**To:** airframe design
**Subject:** kick-off, battery quadcopter for spraying crops and orchards

Spraying contractors want a machine to replace knapsack and tractor work on slopes and between trees. They fly it daily, own it and pay for every repair. We plan 3,000 a year.

**What it must do**
- Carry 45 L of water-based spray.
- Weigh no more than 50 kg ready to fly with an empty tank.
- Hover for 4 minutes with the tank full, with a fifth of the charge in reserve.
- Give full thrust of at least 1.7 times the loaded weight, for gusts.
- Spray 20 L/min, with drops that can be set in flight from coarse to fine mist.
- Show the pilot the liquid left, within 1 L.
- Leave no more than 0.5 L behind when drained.

**Handling**
- One person fills it from a can, so the filler may be no higher than 0.9 m.
- It travels on a pickup, in a space 1.5 m by 1.5 m. One person readies or stows it in five minutes without tools.
- It is hosed down every evening. Dust, fertiliser and pesticide get everywhere.
- Blades, nozzles and landing gear must be replaceable in the field with hand tools, and a whole arm in a workshop.

**What it must fit**
- Our 53 V, 29 Ah pack of 13 kg. Its body is 136 x 208 mm and 238 mm deep, below a head of 158 x 314 mm. Its power sockets lie 137 mm either side of centre, and its sides have guide grooves 4.2 mm wide.
- The avionics group's flight controller, forward and downward lidars, pilot camera and all-round radar.

**Cost**
Factory cost below 7,500 US dollars with one pack, tooling spread over three years.

**Shop**
We have machining, sheet metal, welding, composites, painting, electronics and final assembly. Regular suppliers cover castings, forgings, profiles, plastics, rubber, springs, gears and tube work.

# The design

**Lifting 101 kg on one pack**

1. *Loads.* My mass estimate is 56 kg empty, so 101 kg with 45 kg of liquid. Each rotor holds 101 x 9.81 / 4 = 248 N in hover. I expect 1,700 rpm there and 2,400 rpm at most, which gives 248 x (2,400 / 1,700)² = 494 N per arm.

2. *Rotor size.* A 1,422 mm rotor needs 2.0 kW of ideal power at 248 N, or about 2.8 kW at a figure of merit of 0.7. With motor losses and the spray gear, the pack gives about 270 A. Four fifths of 29 Ah then last 5.2 minutes. A 1.0 m rotor would need 1.42 times the power and last about 3.7 minutes, so it loses.

3. *Drive.* Hover takes 2,830 W / 178 rad/s = 16 N m, and full speed about 32 N m. I buy a direct-drive outrunner rated at 16 N m and 32 N m peak. A gearbox would allow a smaller motor but adds a wearing part that the contractor pays for. Two 6003 bearings carry the shaft. They are ordered as 2RS, with a seal on each side, since open ones would let in dust and hose water.

4. *Blades.* Eight per aircraft means 24,000 a year. Hand-laid carbon would be lighter, but the cost aim rules it out. They are moulded in PPS-GF40, which takes up no water. A 260 g blade pulls about 5 kN at full speed, so its eye stays whole around a moulded-in aluminium spool.

**Getting a 3 m machine onto a pickup**

5. *Folding.* The motor shafts stand 1,505 mm apart fore and aft and 1,657 mm across. With rotors that is about 2.9 x 3.1 m, so the arms must come in. Plug-off arms would break power and liquid joints every day. Instead each arm swings 132 degrees on an upright hinge into a rubber-lined clamp.

6. *Stepped arms.* The hinges on one side are 486 mm apart and the arms are 777 mm long, so parked arms overlap. The front pair sits 60 mm above the rear pair, which leaves 10 mm between the 50 mm tubes. A front nozzle would still strike the rear arm. It therefore slides off by hand, and one pull parts its hose and lead; it goes back on once the arm is parked.

7. *Arm tube.* At the root sleeve's end the moment is 494 N x 0.687 m = 339 N m, or 97 MPa in a 50 x 2 mm tube. Aluminium would be near its fatigue limit and about 1 kg heavier over four arms. I take carbon.

8. *Hinge and lock.* Full thrust puts 494 x 0.777 = 384 N m on the root. I estimate that the hinge takes 285 N m and the preloaded stop faces the rest. The hinge's two bushes lie 34 mm apart, so each carries 8.4 kN, or 58 MPa on 12 x 12 mm. Rotor drag of 32 N m and the motor's 5 degree lean, 494 x sin 5° x 0.78 = 34 N m, both try to swing the arm open. Together they take 1.1 kN off the stops, 58 mm from the hinge, so the preload must be higher. The thrust's other 384 - 285 = 99 N m take a further 1.87 kN off one of the two stops, which lie 53 mm apart. Each stop therefore needs 1.87 + 0.57 = 2.44 kN, or 4.9 kN for the pair. A toggle lever that passes centre by 3.3 mm closes the joint, two M6 screws set its preload, and a sprung hook keeps it shut. At assembly, and weekly in service, the frame is held fast and each motor is pulled sideways, the way the arm opens, with 470 N by a ratchet strap and scale. That is 1.3 times 4.9 kN x 58 mm, at 0.78 m, and the stops must not part.

9. *Corner fixtures.* These are 7075-T6 forgings, since cast aluminium at 160 MPa yield is too weak for an estimated 275 MPa. 7075-T6 yields near 500 MPa, but its fatigue limit is about 160, so the fixtures' life must be worked out. The root sleeve has more room around the shaft and is drawn as a die casting.

**A frame that can be unbolted after a crash**

10. Four 6061-T6 extrusions, 70 mm high, form a rectangle. A bonded carbon shell might be lighter, but a contractor cannot replace one side of it. Six M6 screws and two dowels hold each fixture. Sleeves carry the screw load across the hollow side beams.

11. The skids are 28 x 2 mm tube, held in cast seats by M4 cross bolts.

**Carrying, weighing and spraying 45 L**

12. *Tank.* A tank on top of the frame would put the filler too high. This one hangs down between the side beams, at least 6 mm from each, and rests by its shoulders on four 50 kg weighing cells. Full, each cell carries about 12 kg. No latch bypasses the cells. Weight alone would not keep the tank in through a gust, a rollover or a bump on the pickup, so two 20 mm straps, buckled by hand, run over it to the side beams. Upside down, 45 kg of liquid and 4 kg of tank unit pull with 480 N on their four legs, 120 N each against 1 kN. A sewn stop keeps the straps slack, as a tight one would press on the cells. The HDPE tank is rotationally moulded with a 3.5 mm wall; at 3,000 a year the cheaper tool serves the cost aim better than a blow mould.

13. *Mist.* Pressure nozzles tie drop size to flow. A 70 mm spinning disc under each motor sets it by speed. Two 12 L/min pumps feed four discs.

**Carrying 680 A and keeping its field small**

14. The pack slides down rails with 0.3 mm of play and clicks home. A third rail on the right keeps out a reversed pack. Floating contacts take 400 A, and 800 A briefly, against about 680 A at full speed.

15. Plus and minus run side by side in each side beam, so their fields largely cancel before they reach the flight controller. Two potted power modules in the nose split the current through 16 x 8 mm copper bars. A nylon duct keeps leads off the screw tips. Leads and a 10 mm hose pass each hinge through a rubber-lined slot, with the leads' and hose's slack coiled in the tube.

**How the pieces are made**

- Beams and cable ducts: extruded, sawn and drilled.
- Hinge fixtures and lower blade holders: forged, then milled where they mate.
- Root sleeves (as drawn so far), motor bases, caps, bells, levers and seats: die cast with draft, then bored or tapped.
- Covers, brackets, spray discs and blades: injection moulded.
- Stator hubs, motor shafts, nozzle heads, spacers and crush sleeves: turned.
- Bus bars: sawn from flat copper, tapped and tinned.
- Bought: motors, controllers, pumps, valves, sensors, carbon tubes, bushes, connectors, tank straps and fasteners.

**Order of assembly**

1. Slide ducts and sleeves into the side beams; dowel and bolt the frame on a flat jig.
2. Fit landing gear, radar, weighing cells, battery guides and clamps.
3. Draw in the harness.
4. Bond the arm tubes, pull leads and hoses through, and clamp on the drives.
5. Pin the arms, set and test the lock preload, and slide on the nozzles.
6. Fit the nose bracket, power modules, sensors and covers.
7. Leak-test the tank unit and lower it in, screw on its straps, drop in the pack, and fit the rotors last.

For service, the tank lifts out after its straps are unbuckled and one plug and two self-sealing tees are pulled. A blade comes off after the upper holder's screws.

**Check against the brief**

- 45 L: to be tested. I estimate 45.3 L to the brim, and a slightly thick wall or more shrinkage would use up that margin, so the tank must be drawn larger.
- 50 kg empty: missed, about 56 kg. I see no cheap way to shed 6 kg, so I ask the buyer: may it weigh 56 kg plus what the changes named below add, or may lighter parts cost more?
- 4 minutes' hover: 5.2 calculated; to be tested. The 45 kg of liquid, 80 mm ahead of centre, outweighs the 13 kg pack, 176 mm behind it, so with a full tank the front motors run slightly above their rated torque. Their temperature must be measured. If they overheat, they need larger stators.
- Thrust 1.7 times weight: 4 x 494 / 991 = 2.0 calculated; to be tested.
- 20 L/min: to be tested through screens, hoses and valves; the pumps are rated at 24 L/min. Finest mist at that flow: missed. At 20,000 rpm, 0.12 N m throws only 2.8 L/min per disc; at 5 L/min the disc holds about 11,200 rpm. The disc motors must give 0.12 x 5 / 2.8 = 0.21 N m steadily, about 450 W each; fuses, leads and couplings must be sized to match, and weight and hover time worked out again.
- Liquid reading within 1 L: to be tested.
- Residue: to be tested. An estimated 0.13 L stays in the tank below the drain, and pumps and hoses hold more, which must be added up.
- Filler height: met, 0.80 m.
- Stowed space: met, about 1.26 x 1.2 m with the blades laid back.
- Five minutes without tools: no tools needed; time to be tested. Without its pack it still weighs 43 kg, too much for one person to lift aboard, so a ramp or hoist must be added. Taking off the front nozzles is the price of overlapping arms.
- Hosing down: to be tested. The power boards are potted and the motor bearings sealed, but the windings have only varnish and the pack's contacts no seal, so both must get one. Fertiliser and pesticide: not shown; solvents can crack the PC-ABS of the covers, so it must be soak-tested or replaced.
- Repairs: blades, nozzles and skids need hand tools only, met. A whole arm: not shown. Its 12.6 mm power plugs don't pass the hinge's lined slot, 11 mm high, so a way round must be found. A rear arm is slow to change, as its leads run to the nose.
- Pack: met, with 1 mm of room each side, 3.6 mm rails in its 4.2 mm grooves and contacts 137 mm from centre.
- Avionics: all are carried; the skid legs stand in the radar's view, to be tested once its blind angles are worked out.
- Cost: not costed; every piece must be priced before release. Moulded blades, the rotational tank and die castings serve it.

Weak spots: the root sleeve reaches an estimated 132 MPa against 160 MPa yield. If the lock lost its preload, that would rise to 132 x 384 / 285 = 178 MPa, so preload needs a load test under full thrust before release, besides the weekly pull. A lock that passes the pull has 1.3 x 4.9 x 58 / 76 = 4.9 kN in its rod, and its 6 mm pins can't bear that: the toggle pin sees 2.45 kN x 4.2 mm = 10.3 N m, or 485 MPa, and 303 steel yields near 240. Thicker or hardened pins must be worked out before the first pull. Since a broken arm brings the machine down, the sleeve must become a 7075-T6 forging like the corner fixtures, though it costs more. That need is missed so far: the sleeve's deep cored pockets and slight draft suit only a casting, so its shape, stress and weight have to be worked out again. Blade flutter is estimated to start near 2,900 rpm; a rotor must be spun on a stand before release.

I have not yet put the forged sleeves, stronger lock pins, stronger disc motors, larger tank, seals for windings and pack contacts, way out for the arms' plugs, or ramp or hoist into the model that follows. All of them hold up its release.

design.py (build123d, millimetres) builds the pieces and their assembly, and ends with product, the parts list, where each made piece names the folder of its shop programs. Its other words: bodies: what moves as one, the first standing still; joins: how the copies of a body hold; joints: a tree, each at 0 in the pose drawn; stops: copies that meet at the end of a range; loops: pins that close a linkage; springs: their two ends; cables: drawn only; order: each copy with the way it comes from, and how far; show: about six seconds of the product at work; bends: pressed aside as the other moves; limbs: a latch, tab or flap that bends as part of its piece; carries: the load of its use; yearly: how many are made in a year; spec: the ratings, loads, sizes and flows of such a product; drives: what moves each axis; tools: tool points with their payload; balances: it walks, flies, swims or balances. Part 1 of 5:

FILE: design.py
"""Spraying quadcopter with a 45 L tank, four folding arms and four mist nozzles. +x is aft, -y the left side."""
import math
from contextlib import contextmanager
from functools import cache

from build123d import *


# ---------------------------------------------------------------- frame
BEAM_Z, BEAM_H, BEAM_W, BEAM_END = 537, 70, 25, 291
BEAM_WEB, BEAM_FLANGE = 2, 5
FRAME_Y = 187  # outer face of the side beams
BEAM_Y, BEAM_TOP, BEAM_FOOT = FRAME_Y - BEAM_W / 2, BEAM_Z + BEAM_H / 2, BEAM_Z - BEAM_H / 2
CROSS_X, CROSS_W, CROSS_L = 272, 38, 2 * (FRAME_Y - BEAM_W)
PORT_X, PORT_Z = 10, 20  # screw ports of the cross beams
TIE_X = 240  # two more screws hold each fixture from inside the frame, one of them right under its knuckle
DOWELS, DOWEL_D, DOWEL_L, DOWEL_OUT = [(251, -PORT_Z), (CROSS_X, PORT_Z)], 6, 10, 4.5  # they locate a fixture: along the beam, and toward its ribs
DOWEL_SLOT = (DOWEL_D + 1, DOWEL_D + 0.05)  # in the beam, the first dowel sits in a slot that points at the second one's hole
CRUSH_D = 12  # sleeves that carry the corner bolts' load across the hollow beam
HARNESS_AT, HARNESS_D = [(-212, 15), (-212, -15), (146, 15), (212, -15)], 25  # cable holes in the inner webs
CROSSING_Y = 134  # a supply lead of each pole crosses the aircraft inside the rear beam
LEAD_HOLE, LEAD_HOLE_D = (-75, 1.5), 9  # through both flanges, for the leads of the weighing cells and the rod antenna
DUCT_END, DUCT_T, DUCT_Y, DUCT_SHELVES = 232, 1.2, (-6, 9), (-27.5, 2.6, 26)  # it carries the leads through a side beam, clear of all screw tips
CLAMP_X, CLAMP_REACH, CLAMP_W, CLAMP_BOLT = (-118, 143), 60, 26, (20, 21)
LINER_R, LINER_T, LINER_WRAP, JAW_MOUTH = 25.2, 3.3, 117, 25.7
WHIP_X, WHIP_Y = 50, 68
CELL_X, CELL_BOLT, CELL_SLEEVE, CELL_TOP = (-172, 22), (-28, -14), (13, 38), 22  # the free ends point away from each other
GUIDE_X, GUIDE_BOLT, CONTACT_Y, CONTACT_BOLT = 176, (-60, -20, 20, 60), 137, 42
TRACK_X, TRACK_T, TRACK_H, TRACK_PLAY = 30, 3.6, 10, 0.3  # the guides' rails run in grooves of the battery
PERCH, CATCH_W, CATCH_Z, CATCH_BITE = (62, 30), 20, 25, 0.8  # the battery's seats and its click catch
BLADES_X, GUIDE_PIN_X = (-12, -4, 4, 12), 25
BATTERY_X, BATTERY_Y, BATTERY_FOOT, BATTERY_NECK, BATTERY_TOP = (108, 244), 104, 366, 604, 640

# ---------------------------------------------------------------- arms and hinges: u along the arm, v to the lock, w along the hinge
ARM_ANGLE, ARM_ROOT, ARM_STEP, ARM_L = 52, (274, 216), 30, 777
TUBE_D, TUBE_WALL, TUBE_START, TUBE_SHORT = 50, 2, 15, 42
FOLD, MOTOR_ROLL, LOCK_STRAIN = 132, 5, 0.03  # the toggle strains the shut hinge so far as it passes centre
PIVOT, KNUCKLE_R, KNUCKLE_H, CHEEK_R, CHEEK_L, CHEEK_H, SHAFT_D, BUSH_D, BUSH_L = (-3, -37), 12.5, 23, 13.5, 18, 33.6, 12, 14, 12
FORK_GAP, FORK_H, SLEEVE_PART, SLEEVE_BLOCK, SLEEVE_L, SLEEVE_BORE = 24.1, 32.5, 12, 66, 90, 50.3
PINCH, SLIT_W, SLIT_END, SLIT_R = (58, -37), 1.5, (55, -62), 40
LOCK_V, LOCK_PIN, PIN_EYE, EYE_R = 40, 6, 6.03, 6.5
LEVER_W, TOGGLE_W, ROD_W = 8, 12.4, 17  # half widths that the three clevis pins span
CLOCK_U, CLOCK_D, LEAD_IN = 72, 4, 0.8  # a pin in the bond clocks the tube in its sleeve
STOP_AT, STOP_L, STOP_GAP, STOP_PAD, STOP_SET = (21, 26.5), 16, 1, (9, 31.5), 0.04  # two screws, turned in so far past touching, set the lock's preload
MAGNET_U, MAGNET_D, MAGNET_H = 85, 6, 3  # a sensor in the tube reports the shut lever
ROD_PIN, LEVER_PIN, TOGGLE_PIN, HOOK_PIN = (-5.5, LOCK_V - 1), (40, LOCK_V), (122, LOCK_V - 1.5), (152, 42)  # the toggle pin lies 3.3 past centre
BAND_U, GRIP_U, HOOK_PIN_D, HOOK_SWING = (146, 164), (175, 197), 4, 25

# ---------------------------------------------------------------- rotor drives: z from the tube's axis, x outboard
ROTOR_R, ROTOR_SKEW, BLADE_PIVOT, ROOT_D, ROOT_T, BLADE_BUSH, FRICTION_T = 711, 19, 48, 42, 14.4, 16, 1
# Blade sections: radius, leading edge, chord seen from above, pitch angle, thickness.
BLADE_ROWS = [(56, 18, 36, 0, 12.4), (74, 19, 39, 2, 12.4), (96, 21, 50, 10, 8.4), (120, 27, 74, 17, 6.2), (146, 31, 90, 19, 6.2), (190, 32, 88, 18, 6.2), (260, 30, 80, 16, 6.2),
              (340, 27, 72, 14.5, 6.1), (420, 24, 64, 13, 6), (500, 21, 56, 12, 5.8), (580, 18, 47, 11, 5), (650, 14, 38, 10, 3.6), (690, 9, 29, 9, 2.6), (ROTOR_R, 1, 18, 9, 2)]
BLADE_EDGE, BLADE_CONE, BLADE_SAG, BLADE_SWING = 1.0, 2, 34, (-114, 118)  # the neck points up the way that the loaded blade stands; the tip sags
BLUNT_EDGES, THICKEST = {56: 4.6, 74: 4.6, 96: 2.8}, 0.2  # the neck is blunt and deep; a section is thickest at this share of its chord
INSERT_HUB, INSERT_FLANGE, INSERT_WEB = 22, 36, 4.4  # a spool is moulded into each blade's eye
BLADE_SKIN, CORE_W, CORE_LANES, CORE_SPAN = 4, 5, (-6.4, 3.1, 12.6), (19.2, 68)  # the neck is cored between the eye's two flanks
PARK_ROTOR, PARK_BLADE = (-9, 1), 85  # front and rear
CAN_D, CAN_Z, BELL_TOP, YOKE_BORE, STATOR_D, STATOR_Z = 145, (46, 86), 98, 139, 130, (52, 80)
DECK_Z, TAIL_Z, TAIL_U, TAIL_V, SPLIT, CLAMP_DRAW = 36, 29, -137, 42, 0.5, 0.2
HUB_D, HUB_FOOT, HUB_TOP, HUB_PCD, AXLE_D, BEARING_D, BEARING_W = 50, 74, 84, 60, 17, 35, 10
PILOT_D, PILOT_H, HUB_GRIP = 42, 2, 11  # the hub's spigot in the deck, and the length that its screws clamp
BEARING_Z = (DECK_Z + 1, HUB_TOP - BEARING_W)
HOLDER_Z, HOLDER_T, HOLDER_BOLT, POST_H = 120, 5, 15, 18
WAVE_H = POST_H - ROOT_T - 2 * FRICTION_T  # the wave spring as fitted
BLADE_Z = HOLDER_Z + FRICTION_T + ROOT_T / 2
CRADLE_U, CAP_BOLT_U, CAP_BOLT_V, CAP_FLANGE, CAP_FLOOR = (-104, -76, -48), (-128, -76, 20), 34.5, -6.5, -29
CAP_RIB_U, CAP_RIB_T, CAP_RIB_V, CAP_RIB_END = 6.5, (3, 2.2), (40, 31), -23.5  # a rib each side of a clamp screw: its distance, thickness and reach at root and tip
PEGS, PEG_D, PEG_TIP, INSERT_L = [(CRADLE_U[1], 1), (CRADLE_U[0], -1)], 5, TUBE_D / 2 - TUBE_WALL + 0.1, 100  # a peg of the base and one of the cap clock and hold the drive on its tube
ESC_U, ESC_V, ESC_TOP, ESC_BOLTS = (-138, -80), 58, 60, [(u, s * 34) for u in (-113, -91) for s in (-1, 1)]
SHELL_WALL, SHELL_TAIL, SHELL_STEP, SHELL_LEDGE = 2.2, -143, -77, 24
# Motor shells: height, radius round the motor, half width of the tail.
SHELL_UPPER, SHELL_LOWER = [(0, 82, 64), (10, 81.7, 62.5), (38, 75, 58), (42, 71.5, 54.5)], [(0, 82, 64), (-9, 81.7, 59.5), (-23, 73, 52), (-27, 67, 47)]
SHELL_BOLTS, SHELL_FRONT, SHELL_FRONT_Z = [(u, s * 37.5) for u in (-101, -10) for s in (-1, 1)], 19, 30
BUMPER_R, BUMPER_H, BUMPER_WRAP, GUARD_V = 89, 9, 122, 54

# ---------------------------------------------------------------- nozzles
NOZZLE_D, NOZZLE_BORE, NOZZLE_SPIGOT, NOZZLE_Z, NOZZLE_GRUBS = 50, 44, 43.4, (-264, -126), (-175, -258)
BRACKET_U, VALVE_U, VALVE_Z, VALVE_BOLT = 49, 62, -102, 12
SLIDER_U, SLIDER_V, SLIDER_Z, SLIDER_TRAVEL = (-27.4, 44), 28.5, (-28.3, -24.3), 75  # quick release
RAIL_Z, RAIL_WEB, RAIL_WALL, RAIL_PLAY, RAIL_LIP, RAIL_BOLTS = (-31, -21), 3, 2.6, 0.2, 26.7, [(u, s * 19) for u in (-16, 32) for s in (-1, 1)]
BUCKLE_U, BUCKLE_BARB, BUCKLE_SWING = (18, 58), 1.5, 4.5
COUPLING_U, COUPLING_Z, COUPLING_BOLTS, SPIGOT_D, SPIGOT_L, ELBOW_D = (24, 54), -16.5, [(32, -8), (32, 8)], 10, 8, 13  # the valve plugs into the arm as the slider goes home
SUNK_HEAD, GRUB_L = 8.96, 5  # ISO 10642 M4, ISO 4026 M3
SEAL_D, SEAL_H = 16, 5
HEAD_TOP, NECK_D, NECK_END, SPINNER_PCD, INLET, INLET_SLOPE = -252, 34, -290, 25, (17, -276), 22
RING_D, RING_Z, DISC_D, DISC_Z, SPINDLE_D = 83, (-298, -283), 70, -297, 6
RING_SKIRT, TEETH, TOOTH_L, TOOTH_T, TOOTH_SLANT = -291.5, 16, 4, 1.2, 58  # the skirt ends above the disc; slim teeth lie along the spray's path

# ---------------------------------------------------------------- landing gear
SKID_D, SKID_WALL, SKID_LEAN, LEG_RAKE, LEG_X = 28, 2, 10, 33.5, 184
SKID_BEND = 62  # the tightest that the tube bears
ELBOW_Z, FOOT_X, ARCH_X, ARCH_Z = 133, (405, 272), 181, 116
SEAT_L, SEAT_FLOOR, SEAT_T, SEAT_PIN = 62, 14, 7, 42
SEAT_BOLTS = [(-27, 0), (59, 5)]  # along the beam, and inboard: a driver passes the leg
ROD_D, ROD_WALL, ROD_Z, ROD_SHORT, TEE_BOLT, TEE_EARS, TEE_EAR_T = 20, 1.5, (321, 225), 17, 33, [(27, 21), (22, -23)], 4.25
RADAR_D, RADAR_Z, RADAR_BOLTS = 70, (96, 178), [(x, y) for x in (-12, 12) for y in (-23, 23)]

# ---------------------------------------------------------------- nose and covers
COVER_WALL, RIM_Z, KEEL_Z = 2.4, 562, 490
RIM = [(-477, 78), (-442, 118), (-322, 164), (-294, 164)]
WINDOW_Y, WINDOW_Z = 65, (532, 612)
LAMP_Z, LAMP_HOLE, LAMP_TOE, LENS_D = 538, 25, 22, 30
TRAY_Z, TRAY_BOLTS = BEAM_TOP + 3, [(-CROSS_X + x, y) for x in (-9, 9) for y in (-112, -20, 20, 112)]
NOSE_POSTS, NOSE_POST_TOP = [(x, s * y) for x, y in ((-393, 86), (-312, 120)) for s in (-1, 1)], 630
CHIN_POSTS, CHIN_POST_END = [(x, s * y) for x, y in ((-426, 80), (-362, 116)) for s in (-1, 1)], 518
LIDAR_BOLTS, MODULE_BOLTS = [(-409, -73), (-409, 73)], [(x, y) for x in (-392, -298) for y in (-30, 30)]
TERMINALS, BAR_X, BAR_Y, BAR_W, BAR_T = {"supply": 31, "front": 13, "rear": -5}, (-13, 39), 13, 16, 8  # bus bars, plus at +y
SOCKET_D, SOCKET_H, PLUG_H, PLUG_OUT, POLE_KEYS = 13, 13, 15, 16, {1: (8, 10.4), -1: (9.2, 9.2)}  # pin and collar of each pole
AUX_PLUG, AUX_SIZE, AUX_PLUG_H = (-36, 0), (9, 18, 24), 10  # the small loads' socket and its plug
CAPACITORS, CAPACITOR_SIZE, FUSES, FUSE_D, FUSE_H = [(4, 0), (22, 0)], (9.2, 9.2, 15), [(-22, 14.4 * (k - 1.5)) for k in range(4)], 12.5, 29
POT_WALL, POT_H, POT_EAR = 2, 26, 50.5
GUSSET_Y, GUSSET_FOOT, GUSSET_BOLT = (40, 69), BEAM_FOOT, BEAM_FOOT + 7
BOARD_AT, BOARD_SIZE, BOARD_T, BOARD_CORNER, BOARD_BOLT, BOARD_Z = (-330, 75), (84, 60), 2, 3, (37, 25), TRAY_Z + 6
POT_BOLTS = [[(BOARD_AT[0] + a * POT_EAR, s * BOARD_AT[1]) for s in (-1, 1)] for a in (-1, 1)]
GUSSET_BOLTS = [(s * sum(GUSSET_Y) / 2, GUSSET_BOLT) for s in (-1, 1)]
CAMERA_X, DOWN_X, KEEL_BOLT, TANK_PLUG = -442, -368, 16, (-310, -55)
POST_AT, POST_Z, POST_FOOT_X, POST_FLOOR, POST_BOLT, PUCK_BOLT = (-269, 168), (600, 668, 684), -244, 4.5, 6, 23
REAR_X, REAR_TOP, REAR_FOOT, REAR_BOLTS, BACKUP_BOLT = (114, 321), 628, 510, [(280, -118), (280, 118)], 62

# ---------------------------------------------------------------- tank
TANK_WALL, TANK_R, TANK_X, TANK_Y, WAIST_Y, TANK_SEAT, TANK_TOP = 3.5, 12, (-230, 95), 180, 156, 598, 730
CHANNEL_X, CHANNEL_Y, FLUTE_DEPTH = -196, 40, 9
BEAD_Z, BEAD_DEPTH = (518, 550), 16  # a bead behind each side beam stiffens the flank and keeps it clear
FLUTES = [(-260, -102, 336, 354), (-260, -102, 398, 416), (-260, -102, 460, 478), (-260, -166, 268, 478), (-50, 110, 352, 366), (-50, 110, 416, 430), (-50, 110, 470, 484)]
NECK_AT, NECK_TILT, NECK_LIP, NECK_OD, NECK_BORE, NECK_LEDGE, CAP_D, CAP_H = (-90, -103, 792), 18, 8, 110, 96, 14, 130, 40
CAP_LUGS, LUG_Z, LUG_W, CAM_R, CAM_ARC, CAM_RISE, CAM_CLICK, CAP_TURN = 4, -20, 14, 58.5, (-12, 45), 2.6, 0.8, 61  # the cap's bayonet
PUMP_AT, PUMP_DIP, DRAIN_AT, OUTLET_THREAD, OUTLET_BORE, OUTLET_L = (-112, 55, 221), 22, (36, 0, 201), 42, 24, 20
DRAIN_TILT, TANK_FOOT, FOOT_Y = 35, 185, 62  # the drain lies as low as its flange allows
SCREEN_D, SCREEN_L, SCREEN_RIM = 22, 70, 28  # a suction screen lies in the outlet ahead of each pump
METER_Z, METER_BOLT, METER_DEPTH, STUD_L = 380, 26, 32, 12
PUMP_BARB, ARM_BARB = 9, 7.8  # for hoses of 8 x 12 and 7 x 10
STRAP_X, STRAP_W, STRAP_T, STRAP_PLATE, STRAP_BOLT = (-171, -9), 20, 1.5, 4.2, 7  # one strap ahead of the filler cap, one behind it
STRAP_Z, STRAP_TOP = BEAM_Z + CLAMP_BOLT[0], 750

# ---------------------------------------------------------------- helpers
O, X, Y, Z = Vector(0, 0, 0), Vector(1, 0, 0), Vector(0, 1, 0), Vector(0, 0, 1)
CUT, KEEP, APART = Mode.SUBTRACT, Mode.INTERSECT, Mode.PRIVATE
PITCH = {3: 0.5, 4: 0.7, 5: 0.8, 6: 1, 8: 1.25}
SIDES = (-1, 1)


def sin(a):
    return math.sin(math.radians(a))


def cos(a):
    return math.cos(math.radians(a))


def tan(a):
    return math.tan(math.radians(a))


def rect(x0, x1, y0, y1, r=0):
    return [(x0, y0, r), (x1, y0, r), (x1, y1, r), (x0, y1, r)]


def both_sides(half):
    """Corners on the +y side, followed by their mirror images."""
    return [*half, *[(c[0], -c[1], *c[2:]) for c in half[::-1] if c[1]]]


def rounded(corners, inset=0.0):
    """For each corner (x, y, radius) of an outline drawn inset: where its arc starts and ends, its radius (+ turns left) and its first direction."""
    points = [Vector(c[0], c[1]) for c in corners]
    hand = math.copysign(1, sum(p.cross(q).Z for p, q in zip(points, points[1:] + points[:1])))
    arcs = []
    for k, p in enumerate(points):
        a, b = (p - points[k - 1]).normalized(), (points[(k + 1) % len(points)] - p).normalized()
        left = math.copysign(1, a.cross(b).Z)
        q = p + Z.cross(a + b) * (hand * inset / (1 + a.dot(b)))
        r = max(corners[k][2] - inset * left * hand, 0.3) if corners[k][2:] and corners[k][2] else 0
        t = r * tan(a.get_angle(b) / 2)
        arcs.append((q - a * t, q + b * t, r * left, a))
    return arcs


def outline(corners, inset=0.0, on=Plane.XY):
    arcs, edges = rounded(corners, inset), []
    for (start, end, r, way), following in zip(arcs, arcs[1:] + arcs[:1]):
        edges += [Edge.make_tangent_arc(start, way, end)] if r else []
        edges.append(Edge.make_line(end, following[0]))
    return on * Face(Wire(edges))


def pad(corners, z0, z1, draft=0.0, on=Plane.XY, mode=Mode.ADD, inset=0.0):
    """An outline extruded from z0 to z1; it narrows on the way by the draft."""
    first = outline(corners, inset, on.offset(z0))
    if not draft:
        return extrude(first, abs(z1 - z0), dir=on.z_dir * math.copysign(1, z1 - z0), mode=mode)
    return loft([first, outline(corners, inset + abs(z1 - z0) * tan(draft), on.offset(z1))], ruled=True, mode=mode)


def pads(outlines, z0, z1, draft, on=Plane.XY, mode=Mode.ADD, inset=0.0):
    """A pattern of drafted pads or pockets."""
    add([taper(outline(c, inset, on.offset(z0)), outline(c, inset + abs(z1 - z0) * tan(draft), on.offset(z1))) for c in outlines], mode=mode)


def taper(*faces):
    return Solid.make_loft([f.outer_wire() for f in faces], ruled=True)


def rib(root, z0, tip, z1):
    return taper(outline(root, on=Plane.XY.offset(z0)), outline(tip, on=Plane.XY.offset(z1)))


def slab(corners, z, low, high, draft, on=Plane.XY):
    """A solid that narrows both ways from a parting at z."""
    return taper(*[outline(corners, abs(h - z) * tan(draft), on.offset(h)) for h in (low, z, high)])


def cone(at, along, d, length, draft=0.0):
    plane = Plane(at, z_dir=along)
    return Solid.make_cone(d / 2, d / 2 - length * tan(draft), length, plane) if draft else Solid.make_cylinder(d / 2, length, plane)


def pegs(spots, z0, z1, d, draft=0.0, on=Plane.XY, mode=Mode.ADD):
    """Round bosses or cored holes from z0 to z1 at each spot."""
    add([cone(on.from_local_coords((*s[:2], z0)), on.z_dir * math.copysign(1, z1 - z0), d, abs(z1 - z0), draft) for s in spots], mode=mode)


def turned(profile, mode=Mode.ADD, arc=360):
    """A profile of (radius, z) corners revolved about z."""
    return revolve(outline(profile, on=Plane.XZ).rotate(Axis.Z, -(arc % 360) / 2), Axis.Z, arc, mode=mode)


def ring(bore, d, z0, z1, edge=0.0):
    """The profile of a ring or disc with broken outer edges."""
    rim = [(d / 2 - edge, z0), (d / 2, z0 + edge), (d / 2, z1 - edge), (d / 2 - edge, z1)] if edge else [(d / 2, z0), (d / 2, z1)]
    return [(bore / 2, z0), *rim, (bore / 2, z1)]


def around(radius, count, start=0.0):
    return [(radius * cos(start + 360 * k / count), radius * sin(start + 360 * k / count)) for k in range(count)]


def spun(corners, angle):
    return [(c[0] * cos(angle) - c[1] * sin(angle), c[0] * sin(angle) + c[1] * cos(angle), *c[2:]) for c in corners]


def drilled(at, along, d, depth):
    return {"at": tuple(at), "along": tuple(along), "d": d, "depth": depth}


def reamed(at, along, d, depth):
    return {**drilled(at, along, round(d - 0.2, 1), depth + 3), "ream": d}


def tapped(at, along, m, depth, pitch=None):
    return {**drilled(at, along, round(m - (pitch or PITCH[m]) + 0.01, 1), depth + 2 * (pitch or PITCH[m]) + 0.3 * m), "tap": m, "tap_depth": depth, **({"pitch": pitch} if pitch else {})}


def drill(holes):
    """Cuts drilled, countersunk, reamed and tapped holes; the depth runs to the drill's point."""
    tools = []
    for h in holes:
        r, point = h["d"] / 2, h["d"] / 2 / tan(59)
        wide, to = h.get("tap", h.get("ream", 0)) / 2, h.get("tap_depth", h["depth"] - point - 0.5)
        mouth = [(wide, -0.5), (wide, to), (r, to)] if wide else [(r, -0.5)]
        if "countersink" in h:
            mouth = [(h["countersink"] / 2 + 0.5, -0.5), (r, h["countersink"] / 2 - r)]
        tools.append(Plane(h["at"], z_dir=h["along"]) * Solid.revolve(outline([(0, -0.5), *mouth, (r, h["depth"] - point), (0, h["depth"])], on=Plane.XZ), 360, Axis.Z))
    add(tools, mode=CUT)


def threads(holes, male=False):
    return [{"male": male, "d": h["tap"], "pitch": h.get("pitch") or PITCH[h["tap"]], "from": h["at"], "to": tuple(Vector(h["at"]) + Vector(h["along"]) * h["tap_depth"])} for h in holes if "tap" in h]


def facet(a, b, c=None):
    """A plane through three points, or through two points (x, z) and across the aircraft."""
    a, b, c = (Vector(a), Vector(b), Vector(c)) if c else (Vector(a[0], 0, a[1]), Vector(b[0], 0, b[1]), Vector(a[0], 1, a[1]))
    return a, (b - a).cross(c - a).normalized()


def faceted(facets, inside, inset=0.0, radius=0.0, mirrored=True):
    """The convex body round the point inside, bounded by the facets and their mirror images, with rounded edges."""
    body, core = Solid.make_box(2000, 2000, 2000, Plane(Vector(inside) - (1000, 1000, 1000))), max(radius, inset) if radius else inset
    for point, normal in facets:
        point, normal = Vector(point), Vector(normal).normalized()
        normal *= math.copysign(1, normal.dot(point - inside))
        for s in SIDES if mirrored and abs(normal.Y) > 1e-6 else (1,):
            n = Vector(normal.X, s * normal.Y, normal.Z)
            body = body.split(Plane(Vector(point.X, s * point.Y, point.Z) - n * core, z_dir=n), Keep.BOTTOM)
    return body.offset_3d(None, core - inset, kind=Kind.ARC) if core > inset else body


def keyhole(r, half, tail, blend, z):
    """A circle with a tail toward -x, joined by hollow blends."""
    x = -math.sqrt((r + blend) ** 2 - (half + blend) ** 2)
    meet = Vector(x, half + blend) * (r / (r + blend))
    a, b, c = [[Vector(px, s * py, z) for s in SIDES] for px, py in ((tail, half), (x, half), (meet.X, meet.Y))]
    return Face(Wire([Edge.make_line(a[0], b[0]), Edge.make_tangent_arc(b[0], X, c[0]), Edge.make_three_point_arc(c[0], (r, 0, z), c[1]),
                      Edge.make_tangent_arc(b[1], X, c[1]), Edge.make_line(b[1], a[1]), Edge.make_line(a[1], a[0])]))


def lathe_piece(profile, holes=()):
    with BuildPart() as piece:
        turned(profile)
        if holes:
            drill(holes)
    return piece.part


def mirrored(part, plane):
    with BuildPart() as other:
        add(part.mirror(plane))
    return other.part


# ---------------------------------------------------------------- frame
# Beams are centred on their own origin. A side beam lies along x with its outer web toward -y.
BEAM_SECTION = rect(-BEAM_W / 2, BEAM_W / 2, -BEAM_H / 2, BEAM_H / 2, 1.5)
_web, _pad, _flange = BEAM_W / 2 - BEAM_WEB, BEAM_W / 2 - BEAM_FLANGE, BEAM_H / 2 - BEAM_FLANGE
BEAM_HOLLOW = both_sides([(_web, _flange, 1), (-_pad, _flange, 1), (-_pad, PORT_Z - 4, 1), (-_web, PORT_Z - 7, 1)])
CROSS_SECTION = rect(-BEAM_H / 2, BEAM_H / 2, -CROSS_W / 2, CROSS_W / 2, 1.5)
_side = CROSS_W / 2 - BEAM_WEB
_quarter = [(_flange, PORT_X - 5, 1), (PORT_Z - 5, PORT_X - 5, 3), (PORT_Z - 5, _side, 1)]
CROSS_HOLLOW = both_sides([*_quarter, *[(-z, x, r) for z, x, r in _quarter[::-1]]])
CROSS_PORTS = [(z * PORT_Z, x * PORT_X) for z in SIDES for x in SIDES]
PORT_D = 5
TIE_BOLTS = [(TIE_X, z * PORT_Z) for z in SIDES]
CORNER_BOLTS = [(s * x, z) for s in SIDES for x, z in [(CROSS_X + x, z) for z, x in CROSS_PORTS] + TIE_BOLTS]
SLOTTED_DOWELS, ROUND_DOWELS = ([(s * x, s * z) for s in SIDES] for x, z in DOWELS)
DOWEL_LINE = Vector(DOWELS[1]) - Vector(DOWELS[0])
ALONG_Y = Plane(O, x_dir=Z, z_dir=Y)


def side_beam_holes():
    """For the left beam; the right one is its mirror image."""
    top, outer = BEAM_H / 2, -BEAM_W / 2
    holes = [drilled((x, outer, z), Y, 6.6, BEAM_W + 3) for x, z in CORNER_BOLTS]
    holes += [drilled((x, -outer, z), -Y, CRUSH_D + 0.2, 7) for x, z in CORNER_BOLTS]
    holes += [reamed((x, outer, z), Y, DOWEL_D + 0.03, BEAM_FLANGE + 1) for x, z in ROUND_DOWELS]
    holes += [drilled((x, -outer, z), -Y, HARNESS_D, 11) for x, z in HARNESS_AT]
    holes += [drilled((*LEAD_HOLE, s * top), Z * -s, LEAD_HOLE_D, BEAM_FLANGE + 4) for s in SIDES]
    holes += [tapped((x + a * CLAMP_BOLT[1], outer, b * CLAMP_BOLT[0]), Y, 4, 8) for x in CLAMP_X for a in SIDES for b in SIDES]
    holes += [tapped((x + a * STRAP_BOLT, outer, STRAP_Z - BEAM_Z), Y, 4, 8) for x in STRAP_X for a in SIDES]
    holes += [tapped((s * (LEG_X + x), y, -top), Z, 6, 8) for s in SIDES for x, y in SEAT_BOLTS]
    holes += [tapped((x, 0, top), -Z, 4, 8) for x in [c + s * b for s, c in zip(SIDES, CELL_X) for b in CELL_BOLT] + [GUIDE_X + b for b in GUIDE_BOLT]]
    return holes + [tapped((POST_FOOT_X, s * POST_BOLT, top), -Z, 3, 7) for s in SIDES]


@cache
def make_left_beam():
    with BuildPart() as beam:
        pad(BEAM_SECTION, -BEAM_END, BEAM_END, on=Plane.YZ)
        pad(BEAM_HOLLOW, -BEAM_END, BEAM_END, on=Plane.YZ, mode=CUT)
        drill(side_beam_holes())
        with BuildSketch(Plane.XZ.offset(BEAM_W / 2)), Locations(SLOTTED_DOWELS):
            SlotOverall(*DOWEL_SLOT, rotation=DOWEL_LINE.get_angle(X))
        extrude(amount=-BEAM_FLANGE - 1, mode=CUT)
    return beam.part


def make_right_beam():
    return mirrored(make_left_beam(), Plane.XZ)


CRUSH_PROFILE = ring(6.6, CRUSH_D, 0, BEAM_W - BEAM_FLANGE, 0.3)


def make_crush_sleeve():
    return lathe_piece(CRUSH_PROFILE)


def make_grommet(d, wall):
    r = d / 2
    return lathe_piece([(r - 1.2, 1), (r + 1.5, 1), (r + 1.5, 0), (r, 0), (r, -wall), (r + 1, -wall), (r + 0.4, -wall - 1), (r - 1.2, -wall - 1)])


def duct_section():
    """Three shelves on a web; the lowest stands on a foot."""
    (web, edge), t, (low, *upper) = DUCT_Y, DUCT_T, DUCT_SHELVES
    foot = [(web, -_flange), (web + t, -_flange), (web + t, low), (edge - t, low), (edge - t, -_flange), (edge, -_flange), (edge, low + t), (web + t, low + t)]
    return foot + [p for z in upper for p in ((web + t, z), (edge, z), (edge, z + t), (web + t, z + t))] + [(web + t, _flange - 0.5), (web, _flange - 0.5)]


DUCT_HOLES = [drilled((s * LEAD_HOLE[0], LEAD_HOLE[1], z), Z * way, 7, DUCT_T + 4) for s in SIDES for z, way in ((DUCT_SHELVES[0], 1), (DUCT_SHELVES[2] + DUCT_T, -1))]


def make_cable_duct():
    with BuildPart() as duct:
        pad(duct_section(), -DUCT_END, DUCT_END, on=Plane.YZ)
        drill(DUCT_HOLES)
    return duct.part


def cross_beam_holes(front):
    spots = [(x + CROSS_X, y) for x, y in TRAY_BOLTS + POT_BOLTS[1]] if front else [(x - CROSS_X, y) for x, y in REAR_BOLTS] + [(10, s * BACKUP_BOLT) for s in SIDES]
    holes = [tapped((x, s * CROSS_L / 2, z), Y * -s, 6, 24) for s in SIDES for z, x in CROSS_PORTS] + [tapped((x, y, BEAM_H / 2), -Z, 4, 9) for x, y in spots]
    if front:
        return holes + [tapped((-CROSS_W / 2, y, z - BEAM_Z), X, 4, 10.5) for y, z in GUSSET_BOLTS]
    return holes + [drilled((-CROSS_W / 2, s * CROSSING_Y, 0), X, HARNESS_D, 11) for s in SIDES]


def cross_beam(front):
    with BuildPart() as beam:
        pad(CROSS_SECTION, -CROSS_L / 2, CROSS_L / 2, on=ALONG_Y)
        pad(CROSS_HOLLOW, -CROSS_L / 2, CROSS_L / 2, on=ALONG_Y, mode=CUT)
        pegs(CROSS_PORTS, -CROSS_L / 2, CROSS_L / 2, PORT_D, on=ALONG_Y, mode=CUT)
        drill(cross_beam_holes(front))
    return beam.part


def make_front_beam():
    return cross_beam(True)


def make_rear_beam():
    return cross_beam(False)


# A fixture has x along the beam, y toward its ribs and z outward; its origin is the middle of the joint face.
def in_fixture(u, v):
    return u * cos(ARM_ANGLE) + v * sin(ARM_ANGLE), u * sin(ARM_ANGLE) - v * cos(ARM_ANGLE)


def on_foot(spots):
    """From places on the beam."""
    return [(x - ARM_ROOT[0], ARM_STEP + z) for x, z in spots]


# Full thrust puts 285 N m on a hinge: 8.4 kN on each bush, and 5 kN on each cheek of the sleeve.
FIXTURE_BACK, FOOT_T, FIXTURE_STOCK, FORGE_DRAFT = FRAME_Y - ARM_ROOT[1], 10, 1.2, 3
FIXTURE_FLOOR, FIXTURE_PART, FOOT_END, FOOT_TOP = FIXTURE_BACK + FOOT_T, FIXTURE_BACK - FIXTURE_STOCK, 19.4, ARM_STEP + BEAM_H / 2
FIXTURE_BOLTS = on_foot([(CROSS_X + x, z) for z, x in CROSS_PORTS])
FIXTURE_RIBS, RIB_T, EAR_W = ((-41.4, -1), (-23, -1), (-2, -6)), 4, 12.2  # ribs: place and top
KNUCKLE, ROD_EAR = in_fixture(*PIVOT), in_fixture(*ROD_PIN)
KNUCKLE_SPOT, BOLT_SPOT, BACK_END = 41, 12, FOOT_END + 0.3
FIXTURE_POCKET = rect(-18, 14.5, -19.5, 19.5, 6.5)
SLOT_AT, SLOT_SIZE, SLOT_R = (-1.7, -11.7), (29, 13), 5.5  # for the arm's hose and leads
CABLE_SLOT = rect(*[c + s * size / 2 for c, size in zip(SLOT_AT, SLOT_SIZE) for s in SIDES], SLOT_R)
FOOT_HOLES = [drilled((*p, FIXTURE_BACK), Z, 6.6, FOOT_T + 4) for p in FIXTURE_BOLTS]
FOOT_THREADS = [tapped((*p, FIXTURE_BACK), Z, 6, FOOT_T + 3) for p in on_foot(TIE_BOLTS)]
FOOT_DOWELS = [reamed((*p, FIXTURE_BACK), Z, DOWEL_D - 0.02, DOWEL_L - DOWEL_OUT + 1.5) for p in on_foot(DOWELS)]
EAR_HOLE = reamed((ROD_EAR[0], EAR_W + 0.5, ROD_EAR[1]), -Y, PIN_EYE, 2 * EAR_W + 2)


@cache
def fixture_forging():
    (kx, kz), (ex, ez), part, floor, lean = KNUCKLE, ROD_EAR, FIXTURE_PART, FIXTURE_FLOOR + FIXTURE_STOCK, tan(FORGE_DRAFT)
    top, r, pad_end = kz + KNUCKLE_R, KNUCKLE_R - 0.05, FOOT_END + 3
    near, far = (lambda z, s=s: kx + s * (KNUCKLE_R + (kz - z) * lean) for s in SIDES)
    shoulder, flank = -far(kz - 7) / tan(ARM_ANGLE), KNUCKLE_H + FIXTURE_STOCK + (top - part) * lean
    with BuildPart() as ear:
        add(slab(rect(10, 40, -EAR_W, EAR_W), part, ez - EYE_R - 1, ez + EYE_R + 1, FORGE_DRAFT))
        pad([(12, part), (FOOT_END + 0.6, part), (FOOT_END + 2, ez - EYE_R, 3), (ex + EYE_R, ez - EYE_R, 4), (ex + EYE_R + 0.3, part), (ex + EYE_R - 0.2, ez + EYE_R, 6), (FOOT_END + 1, floor - 2), (12, floor - 2)], -15, 15, on=Plane.XZ, mode=KEEP)
    with BuildPart() as forging:
        pad([(near(part), part), (30, part), (30, -30 / tan(ARM_ANGLE)), (far(shoulder), shoulder, 3), (far(top), top, r), (near(top), top, r)], -35, 35, on=Plane.XZ)
        plan = both_sides([(-55, flank), (STOP_PAD[0] - 4, flank, 4), (*STOP_PAD, 4), (pad_end, STOP_PAD[1], 3), (pad_end, 21, 2), (FOOT_END, 19, 2)])
        pad(plan, part, top + 1, FORGE_DRAFT, mode=KEEP)
        pad([(near(part), 20), (FOOT_END - 2.4, 20), (FOOT_END - 2.4, FOOT_TOP, 5), (near(part), FOOT_TOP, 5)], part, floor, FORGE_DRAFT)
        add(ear.part)
        for x, high in FIXTURE_RIBS:
            root = RIB_T / 2 + (high - floor + 1) * lean
            add(rib(rect(x - root, x + root, 20, FOOT_TOP - 2), floor - 1, rect(x - RIB_T / 2, x + RIB_T / 2, 21.5, 27), high))
        pad(FIXTURE_POCKET, floor, top + 1, -FORGE_DRAFT, mode=CUT, inset=3)
    return forging.part


@cache
def make_left_fixture():
    top = KNUCKLE[1] + KNUCKLE_R
    with BuildPart() as fixture:
        add(fixture_forging())
        pad(rect(-60, BACK_END, -40, FOOT_TOP + 1), FIXTURE_BACK, FIXTURE_PART - 1, mode=CUT)
        pad(FIXTURE_POCKET, FIXTURE_FLOOR, top, mode=CUT)
        pad(CABLE_SLOT, FIXTURE_BACK, FIXTURE_FLOOR, mode=CUT)
        pegs(FIXTURE_BOLTS[2:], FIXTURE_FLOOR, top, BOLT_SPOT, mode=CUT)
        for s in SIDES:
            pegs([KNUCKLE], s * KNUCKLE_H, s * FOOT_TOP, KNUCKLE_SPOT, on=Plane.XZ, mode=CUT)
            pegs([KNUCKLE], s * KNUCKLE_H, s * (KNUCKLE_H - 0.5), BUSH_D + 1, 45, on=Plane.XZ, mode=CUT)
        pegs([KNUCKLE], -KNUCKLE_H, KNUCKLE_H, BUSH_D, on=Plane.XZ, mode=CUT)
        drill(FOOT_HOLES + FOOT_THREADS + FOOT_DOWELS + [EAR_HOLE])
    return fixture.part


def make_right_fixture():
    return mirrored(make_left_fixture(), Plane.XZ)


def make_hinge_bush():
    with BuildPart() as bush:
        turned([(SHAFT_D / 2 + 0.5, 1), (BUSH_D / 2 + 4, 1), (BUSH_D / 2 + 4, 0), (BUSH_D / 2 + 0.015, 0), (BUSH_D / 2 + 0.015, 0.5 - BUSH_L), (BUSH_D / 2 - 0.3, -BUSH_L), (SHAFT_D / 2, -BUSH_L), (SHAFT_D / 2, 0.5)])
    return bush.part


def make_slot_grommet():
    """Lines the fixture's cable slot, with a lip at each end of it; it is drawn about the slot's middle."""
    x, y = SLOT_SIZE[0] / 2, SLOT_SIZE[1] / 2
    with BuildPart() as grommet:
        pad(rect(-x, x, -y, y, SLOT_R), FIXTURE_BACK, FIXTURE_FLOOR)
        for z, way in ((FIXTURE_BACK, -1), (FIXTURE_FLOOR, 1)):
            pad(rect(-x - 1, x + 1, -y, y, SLOT_R), z, z + way)
        pad(rect(-x, x, -y, y, SLOT_R), FIXTURE_BACK - 1, FIXTURE_FLOOR + 1, mode=CUT, inset=1)
    return grommet.part


# A parking clamp has x outward from the beam, y toward its jaws and z along the beam.
CLAMP_EYE = (CLAMP_REACH, ARM_STEP)
CLAMP_POCKETS = [[(4.6, -31), (10.5, -31), (20, -11), (4.6, -11)], [(4.6, -8), (22, -7.2), (46.5, -0.5), (46.5, 10), (4.6, 10)], [(4.6, 13), (40, 13), (40, 31), (4.6, 31)],
                 [(20.5, 34), (58, 34), (58, 63.4), (55.5, 65.6), (43.4, 65.6), (26.4, 45.2)]]
CLAMP_HOLES = [drilled((4.2, a * CLAMP_BOLT[0], b * CLAMP_BOLT[1]), -X, 4.5, 7) for a in SIDES for b in SIDES]


def whip_pin():
    return cone((WHIP_X, WHIP_Y, 0), -Y, 3.3, 7.5, 0.5)


@cache
def clamp_moulding():
    (cx, cy), r, half = CLAMP_EYE, LINER_R + LINER_T, CLAMP_W / 2
    with BuildPart() as clamp:
        add(slab([(1, -34), (12, -34, 4), (24, -10, 14), (48, cy - 32.6, 12), (cx + 10, cy - 31, 10), (cx + 20, cy - 31.4, 1.5), (cx + 21, cy - 27.2, 1.5), (cx + 12, cy - JAW_MOUTH),
                  (cx + 12, cy + JAW_MOUTH), (cx + 21, cy + 29, 2), (cx + 20, cy + 34, 2), (cx + 11, cy + 30.8, 6), (cx + 2, cy + 33.4, 5), (WHIP_X + 7, WHIP_Y, 2), (WHIP_X - 8, WHIP_Y, 3), (24, cy + 17, 20), (17, 34, 8), (1, 34)], 0, -half, half, 0.7))
        add(slab(rect(0, 4.2, -35, 35), 0, -28, 28, 0.5))
        for s in SIDES:
            pegs([CLAMP_EYE], 0, s * (half + 1), 2 * r, -0.7, mode=CUT)
            with BuildPart(mode=CUT):
                pads([[(*p, 1) for p in pocket] for pocket in CLAMP_POCKETS], s * 1.5, s * (half + 1), -1)
                add(cone((WHIP_X, WHIP_Y, 0), -Y, 8, 14), mode=CUT)
                pegs([CLAMP_EYE], 0, s * (half + 2), 2 * r + 6, 0.7, mode=CUT)
        pad(rect(cx + 5, cx + 30, cy - 24, cy + 24), -half, half, mode=CUT)
        add(whip_pin(), mode=CUT)
    return clamp.part


def make_parking_clamp():
    with BuildPart() as clamp:
        add(clamp_moulding())
        drill(CLAMP_HOLES)
    return clamp.part


def make_clamp_liner():
    with BuildPart() as liner:
        turned([(LINER_R, 0), (LINER_R + 0.9, -11), (LINER_R + LINER_T, -11), (LINER_R + LINER_T, 11), (LINER_R + 0.9, 11)], arc=2 * LINER_WRAP)
    return liner.part


def make_rod_antenna():
    with BuildPart() as antenna:
        turned([(0, -6), (2, -6), (2, 0), (8, 0), (8, 14), (6.5, 16), (6.5, 30), (5, 32), (3.5, 103, 1.5), (0, 103)])
    return antenna.part


def make_weighing_cell():
    with BuildPart() as cell:
        pad(rect(-35, -7, -11, 11, 2), 0, 3)
        pad(rect(-35, 35, -11, 11, 2), 3, 14)
        pad(rect(CELL_SLEEVE[0], 35, -11, 11, 2), 14, CELL_TOP)
        pad(rect(25, 33, -8, 8, 2), 0.5, 3)  # overload stop
        pegs([(-1, 8.5), (7, 8.5)], -12, 12, 7, on=Plane.XZ, mode=CUT)
        pegs([(x, 0) for x in CELL_BOLT], 0, 14, 4.5, mode=CUT)
        pegs([(x, 0) for x in CELL_BOLT], 6, 14, 7.6, mode=CUT)
    return cell.part


def cell_socket():
    with BuildPart() as socket:
        pad(rect(CELL_SLEEVE[0], 35, -11, 11), 0, CELL_TOP)
    return socket.part


def make_cell_sleeve():
    with BuildPart() as sleeve:
        pad(both_sides([(CELL_SLEEVE[0], 13.5), (CELL_SLEEVE[1], 13.5, 3)]), 6, TANK_SEAT - BEAM_TOP)
        add(cell_socket(), mode=CUT)
    return sleeve.part


# A battery guide lies on the beam's top, with y toward the battery.
GUIDE_Y = BEAM_Y - BATTERY_Y - 1
GUIDE_WALLS = [(-74, 13.5), (74, 13.5), (74, GUIDE_Y, 4), (-74, GUIDE_Y, 4)]
PERCHES = [(s * PERCH[0], PERCH[1]) for s in SIDES]
GUIDE_POSTS = [(s * CONTACT_BOLT, BEAM_Y - CONTACT_Y) for s in SIDES]


def guide_holes(keyed):
    """In the aft wall, for the supply leads that cross"""
    aft = -1 if keyed else 1
    return [drilled((aft * GUIDE_WALLS[1][0], BEAM_Y - CROSSING_Y - 3, BEAM_Z - BEAM_TOP), X * -aft, HARNESS_D, 13)]

@cache
def guide_moulding(keyed):
    seat, t, out = BATTERY_NECK - BEAM_TOP, TRACK_T / 2, Plane.XZ.offset(-GUIDE_Y)
    with BuildPart() as guide:
        pad(GUIDE_WALLS, 0, -112, 0.5)
        loft([outline(rect(-70.5 - grow, 70.5 + grow, 5, GUIDE_Y - 4 + grow, 2), on=Plane.XY.offset(z)) for z, grow in ((0, 0), (-113, 1.05))], ruled=True, mode=CUT)
        for x in (-24, 24):
            loft([outline(rect(x - w, x + w, y, GUIDE_Y - 2 - w / 2), on=Plane.XY.offset(z)) for z, w, y in ((0, 1.6, 50), (-70, 0.9, GUIDE_Y - 8))], ruled=True)
        pad(rect(-80, 80, 0, 46), -58, -113, -1, mode=CUT)
        pad(rect(-74, 74, -11, GUIDE_Y, 4), 0, 3, 1)
        pegs(GUIDE_POSTS, 0, -10, 8, 1)
        pegs(GUIDE_POSTS, 3, -8, 2.8, 0.5, mode=CUT)
        pegs([(x, 0) for x in GUIDE_BOLT], 0, 3, 4.5, mode=CUT)
        pad(rect(-18, 18, 24, 50, 5), 0, 3, mode=CUT)  # for the leads
        pegs(PERCHES, 3, seat, 14, 1)
        pegs(PERCHES, 0, seat - 3, 8.4, 1, mode=CUT)
        pads([[(x - t, -110), (x + t, -110), (x + t, -8), (x + 0.8, -1), (x - 0.8, -1), (x - t, -8)] for x in (-TRACK_X, TRACK_X)], 1.5, -TRACK_H, 0.5, on=out)
        if keyed:
            pad(rect(-t, t, -60, -1), 1.5, -TRACK_H, 0.5, on=out)
        pad(rect(-CATCH_W / 2, CATCH_W / 2, GUIDE_Y - 2.6, GUIDE_Y - 0.1), 3, CATCH_Z + 5, 0.5)
        barb = 1 + CATCH_BITE
        pad([(GUIDE_Y - 1, CATCH_Z - barb - 1), (GUIDE_Y + barb, CATCH_Z), (GUIDE_Y - 1, CATCH_Z + 5)], -4, 4, on=Plane.YZ)
    return guide.part


def battery_guide(keyed):
    with BuildPart() as guide:
        add(guide_moulding(keyed))
        drill(guide_holes(keyed))
    return guide.part


def make_battery_guide():
    return battery_guide(False)


def make_keyed_guide():
    """Its third rail has a groove on the battery's plus side only: a pack that is turned round stands on it, 200 above the contacts."""
    return battery_guide(True)


def make_contact_block():
    with BuildPart() as block:
        pad(rect(-50, 50, -17, 17, 6), 0, 4)
        pad(rect(-34, 34, -16, 16, 5), 4, BATTERY_NECK - BEAM_TOP - 4, 2)
        for x in BLADES_X:
            pad(rect(x - 1, x + 1, -9, 9), 4, 45)
        pegs([(s * GUIDE_PIN_X, 0) for s in SIDES], 4, 48, 7, 1.5)
        pegs([(s * CONTACT_BOLT, 0) for s in SIDES], 0, 4, 4, mode=CUT)
    return block.part


# The battery's origin is on the frame's axis, under the middle of its case.
def make_battery_case():
    half, high = (BATTERY_X[1] - BATTERY_X[0]) / 2, BATTERY_NECK - BATTERY_FOOT
    with BuildPart() as case:
        pad(rect(2 - half, half - 2, 4 - BATTERY_Y, BATTERY_Y - 4, 6), 4, high)
        for z0, z1 in ((4, 22), (high - 36, high)):
            pad(rect(-half, half, 2 - BATTERY_Y, BATTERY_Y - 2, 6), z0, z1)
        with Locations(*[(a * (half - 14), b * (BATTERY_Y - 12), high / 2) for a in SIDES for b in SIDES]):
            Cylinder(12, high)
        for a, b in [(a, b) for a in SIDES for b in SIDES]:
            pad(rect(a * (half - 14) - 16, a * (half - 14) + 16, b * (BATTERY_Y - 14) - 14, b * (BATTERY_Y - 14) + 14, 6), 0, 34)
        with Locations(*[(s * (half - 2), y, high / 2 - 7) for s in SIDES for y in range(-60, 61, 24)]):
            Box(4, 4, high - 60, mode=CUT)
        with Locations(*[(x, s * (BATTERY_Y - 4), high / 2 - 7) for s in SIDES for x in (-16, 16)]):
            Box(4, 4, high - 60, mode=CUT)
        screws_at = [(a * (half - 14), z) for a in SIDES for z in (42, high - 44)]
        for s in SIDES:  # sunk screws in the corner posts
            pegs(screws_at, s * BATTERY_Y, s * (BATTERY_Y - 2), 6, on=Plane.XZ, mode=CUT)
        with Locations((0, 0, 4)), GridLocations(22, 24, 5, 6):
            Box(17, 19, 6, mode=CUT)
        w, top, floor, nose = TRACK_T / 2 + TRACK_PLAY, BEAM_TOP - BATTERY_FOOT, BATTERY_Y - TRACK_H, BEAM_TOP + CATCH_Z - BATTERY_FOOT - CATCH_BITE
        for x, s in [(a * TRACK_X, s) for a in SIDES for s in SIDES] + [(0, 1)]:  # grooves with flared mouths
            pad([(x - w - 5, 0), (x + w + 5, 0), (x + w, 24), (x + w, top), (x - w, top), (x - w, 24)], -s * floor, -s * BATTERY_Y, on=Plane.XZ, mode=CUT)
        for s in SIDES:  # noses for the catches
            pad([(s * (BATTERY_Y - 3), nose - 8), (s * BATTERY_Y, nose), (s * (BATTERY_Y - 3), nose + 3)], -6, 6, on=Plane.YZ)
    return case.part


def make_battery_head():
    high = BATTERY_TOP - BATTERY_NECK
    with BuildPart() as head:
        pad(rect(-76, 82, -157, 157, 18), 0, high - 6)
        loft([outline(rect(-76, 82, -157, 157, 18), on=Plane.XY.offset(high - 6)), outline(rect(-64, 68, -112, 112, 14), on=Plane.XY.offset(high + 10))], ruled=True)
        pad(rect(-34, 34, -58, 58, 8), high - 14, high + 11, -10, mode=CUT)
        pad(rect(-13, 13, -92, 92, 6), high + 8, high + 18, 8)
        pad(rect(-58, -40, -62, 62, 4), high + 9, high + 11, mode=CUT)
        pegs([(-49, 0)], high + 9, high + 11, 12)
        for s in SIDES:
            for x in BLADES_X:  # sockets
                pad(rect(x - 1, x + 1, s * CONTACT_Y - 10, s * CONTACT_Y + 10), 0, 18, mode=CUT)
            pins = [(a * GUIDE_PIN_X, s * CONTACT_Y) for a in SIDES]
            pegs(pins, 0, 21, 6.2, mode=CUT)
            pegs(pins, 0, 2.5, 10, 40, mode=CUT)
    return head.part


def make_backup_battery():
    with BuildPart() as pack:
        pad(rect(-10, 10, -70, 70, 4), 0, 3)
        pad(rect(-16, 16, -52, 52, 4), 0, 26)
        pegs([(0, s * BACKUP_BOLT) for s in SIDES], 0, 3, 4.5, mode=CUT)
    return pack.part


# ---------------------------------------------------------------- landing gear
# A skid lies in its own xy plane, with its feet on the x axis.
def up_skid(z):
    return (z - SKID_D / 2) / cos(SKID_LEAN)


def on_leg(z):
    return LEG_X + (up_skid(BEAM_FOOT) - up_skid(z)) * tan(LEG_RAKE), up_skid(z)


def down_leg(length):
    return LEG_X + length * sin(LEG_RAKE), up_skid(BEAM_FOOT) - length * cos(LEG_RAKE)


_half = [down_leg(SEAT_FLOOR), on_leg(ELBOW_Z), (FOOT_X[0], 0), (FOOT_X[1], 0), (ARCH_X, up_skid(ARCH_Z))]
SKID_PATH = _half + [(-x, y) for x, y in _half[::-1]]
SKID_HOLES = [drilled((s * down_leg(SEAT_PIN)[0], down_leg(SEAT_PIN)[1], SKID_D / 2), -Z, 4.2, SKID_D + 3) for s in SIDES]


def make_skid():
    with BuildPart() as skid:
        with BuildLine() as path:
            FilletPolyline(*SKID_PATH, radius=SKID_BEND)
        with BuildSketch(Plane(SKID_PATH[0], z_dir=Vector(SKID_PATH[1]) - SKID_PATH[0])):
            Circle(SKID_D / 2)
            Circle(SKID_D / 2 - SKID_WALL, mode=CUT)
        sweep(path=path.wire())
        drill(SKID_HOLES)
    return skid.part


# A skid seat has z up the leg; SEAT_FACE is the beam's underside.
SEAT_FACE = Plane(O, x_dir=(cos(LEG_RAKE), 0, -sin(LEG_RAKE)), z_dir=(cos(SKID_LEAN) * sin(LEG_RAKE), -sin(SKID_LEAN), cos(SKID_LEAN) * cos(LEG_RAKE)))
SEAT_BORE = SKID_D + 0.2
SEAT_HOLES = [drilled(SEAT_FACE.from_local_coords((x, y, 0)), -SEAT_FACE.z_dir, 6.6, SEAT_T + 3) for x, y in SEAT_BOLTS] + [drilled((0, 17.5, -SEAT_PIN), -Y, 4.2, 38)]


@cache
def seat_casting():
    with BuildPart() as seat:
        pad(rect(-32, 57, -11.8, 13, 5), 30, -60, 0.8)
        pad(rect(-90, 90, -40, 40), -SEAT_T, 0, on=SEAT_FACE, mode=KEEP)
        pegs([(0, 0)], 15, -SEAT_L, 35.6, 1)
        pad(rect(-90, 90, -40, 40), 0, 40, on=SEAT_FACE, mode=CUT)
        pegs([(0, 0)], -SEAT_L, -SEAT_FLOOR - 0.5, SEAT_BORE - 0.8, 1.4, mode=CUT)
        pegs([(0, 0)], -SEAT_L, 3 - SEAT_L, SEAT_BORE + 2 * LEAD_IN, 25, mode=CUT)
        pegs([(0, 0)], 3 - SEAT_FLOOR, 15, 24, -2, mode=CUT)
    return seat.part


@cache
def make_skid_seat_a():
    with BuildPart() as seat:
        add(seat_casting())
        pegs([(0, 0)], -SEAT_L, -SEAT_FLOOR, SEAT_BORE, mode=CUT)
        drill(SEAT_HOLES)
    return seat.part


def make_skid_seat_b():
    return mirrored(make_skid_seat_a(), Plane.XZ)


def rod_half(z):
    """From the aircraft's middle to the leg's axis, at height z."""
    return BEAM_Y + (BEAM_FOOT - z) * tan(SKID_LEAN)


def rod_holes(z):
    spots = [s * (rod_half(z) - TEE_BOLT) for s in SIDES]
    holes = [drilled((ROD_D / 2, y, 0), -X, 4.2, ROD_D + 3) for y in spots]
    up = Vector(-sin(TEE_TURN), 0, cos(TEE_TURN))
    return holes + [drilled(up * (ROD_D / 2), -up, 4.2, ROD_D + 3)] * (z == ROD_Z[1])


def cross_rod(z):
    with BuildPart() as rod:
        with BuildSketch(Plane.XZ):
            Circle(ROD_D / 2)
            Circle(ROD_D / 2 - ROD_WALL, mode=CUT)
        extrude(amount=round(rod_half(z)) - ROD_SHORT, both=True)
        drill(rod_holes(z))
    return rod.part


def make_front_rod():
    return cross_rod(ROD_Z[0])


def make_rear_rod():
    return cross_rod(ROD_Z[1])


# A rod seat has y along the leg, and its slit at z = 0.
TEE_SKEW = math.degrees(math.asin(cos(LEG_RAKE) * sin(SKID_LEAN)))
TEE_TURN = -math.degrees(math.atan(tan(LEG_RAKE) / cos(SKID_LEAN)))
TEE_ROD, TEE_L, TEE_REACH, TEE_BORE, TEE_SLIT, TEE_SLIT_END, TEE_TOP = Vector(cos(TEE_SKEW), sin(TEE_SKEW)), 64, 44, SKID_D + 0.05, 2, 9, 13.5
TEE_SCREWS = [(*p, TEE_EAR_T) for p in spun(TEE_EARS, TEE_SKEW)] + [(*spun([(TEE_BOLT, 0)], TEE_SKEW)[0], TEE_TOP)]
TEE_HOLES = [drilled(TEE_ROD * TEE_REACH, -TEE_ROD, ROD_D, TEE_REACH - 5) | {"countersink": ROD_D + 2 * LEAD_IN}] + [drilled(p, -Z, 4.3, 2 * p[2] + 3) for p in TEE_SCREWS]


def tee_cores():
    return [(cone(O, Y * s, TEE_BORE - 1, 60, -0.55), Y * s) for s in SIDES] + [(cone((SKID_D / 2 + 2, 4.4, 0), X, 14, 60, -1.5), X)]


@cache
def tee_body():
    half = TEE_L / 2
    with BuildPart() as tee:
        add([cone(Y * -40, Y, SKID_D + 7, 80), cone(O, TEE_ROD, ROD_D + 6.6, 50)])
        add(slab(spun([(10, -34), (29, -34, 5), (29, -18, 3), (41, -10), (41, 10), (34, 18, 3), (34, 29, 5), (10, 32)], TEE_SKEW), 0, -TEE_EAR_T, TEE_EAR_T, 2))
        for s in SIDES:
            pegs(TEE_SCREWS[-1:], 0, s * TEE_TOP, 10, 2)
        add(slab([(half, half), (-19, half), (-19, -half), (half + 8, -half), *spun([(TEE_REACH, -20), (TEE_REACH, 20)], TEE_SKEW)], 0, -19, 19, 1.5), mode=KEEP)
    return tee.part


def make_rod_seat():
    with BuildPart() as tee:
        add(tee_body())
        pegs([(0, 0)], -TEE_L, TEE_L, TEE_BORE, on=Plane.XZ, mode=CUT)
        drill(TEE_HOLES)
        pad(rect(TEE_SLIT_END, 60, -TEE_L, TEE_L), -TEE_SLIT / 2, TEE_SLIT / 2, mode=CUT)
    return tee.part


RADAR_DROP, RADAR_STRAP = ROD_Z[1] - RADAR_Z[1], 13.5


def radar_bracket_core():
    """The room under the strap."""
    with BuildPart() as core:
        pad(rect(-ROD_D / 2, ROD_D / 2, -12, 12), RADAR_DROP, 0, -0.5)
        add(cone((0, -12, RADAR_DROP), Y, ROD_D, 24))
    return core.part


def make_radar_bracket():
    with BuildPart() as bracket:
        pegs([(0, 0)], 0, 3, RADAR_D - 6, 2)
        pad(rect(-RADAR_STRAP, RADAR_STRAP, -15, 15), RADAR_DROP, 0, -0.5)
        for s, y in [(s, y) for s in SIDES for y in (-13.5, 0, 13.5)]:
            loft([outline(rect(s * 12, s * x, y - t, y + t), on=Plane.XY.offset(z)) for z, x, t in ((2, 27, 1.3), (RADAR_DROP - 13, 22, 0.9))], ruled=True)
        add(cone((0, -20, RADAR_DROP), Y, ROD_D, 40), mode=CUT)
        with BuildSketch(Plane.XZ):
            with Locations((0, RADAR_DROP)):
                Circle(RADAR_STRAP)
        extrude(amount=11.5, both=True)
        pegs([(0, 0)], RADAR_DROP + 10, RADAR_DROP + RADAR_STRAP + 0.5, 10, 2)
        add(radar_bracket_core(), mode=CUT)
        pegs([(0, 0)], RADAR_DROP + RADAR_STRAP + 0.5, RADAR_DROP, 4.3, -1, mode=CUT)
        pegs(RADAR_BOLTS, 0, 3, 3.4, mode=CUT)
    return bracket.part


RADAR_THREADS = [tapped((x, y, 0), -Z, 3, 7) for x, y in RADAR_BOLTS]


def make_radar():
    r, low = RADAR_D / 2, RADAR_Z[0] - RADAR_Z[1]
    with BuildPart() as radar:
        turned([(0, 0), (r + 2, 0, 2), (r + 2, -14), (r, -15), (r - 1, low, 4), (0, low)])
        pegs(around(r + 2, 6), -14, -2, 7)
        drill(RADAR_THREADS)
    return radar.part


# ---------------------------------------------------------------- arm, hinge and lock, in the hinge's axes
FACING_V = Plane(O, x_dir=X, z_dir=-Y)  # corners are (u, w), heights are -v
SLEEVE_HOLES = [reamed((*PIVOT, CHEEK_H), -Z, SHAFT_D, 2 * CHEEK_H + 1), reamed((*LEVER_PIN, 4.5), -Z, PIN_EYE, 10), drilled((*PINCH, FORK_H), -Z, 5.5, 2 * FORK_H + 3)]
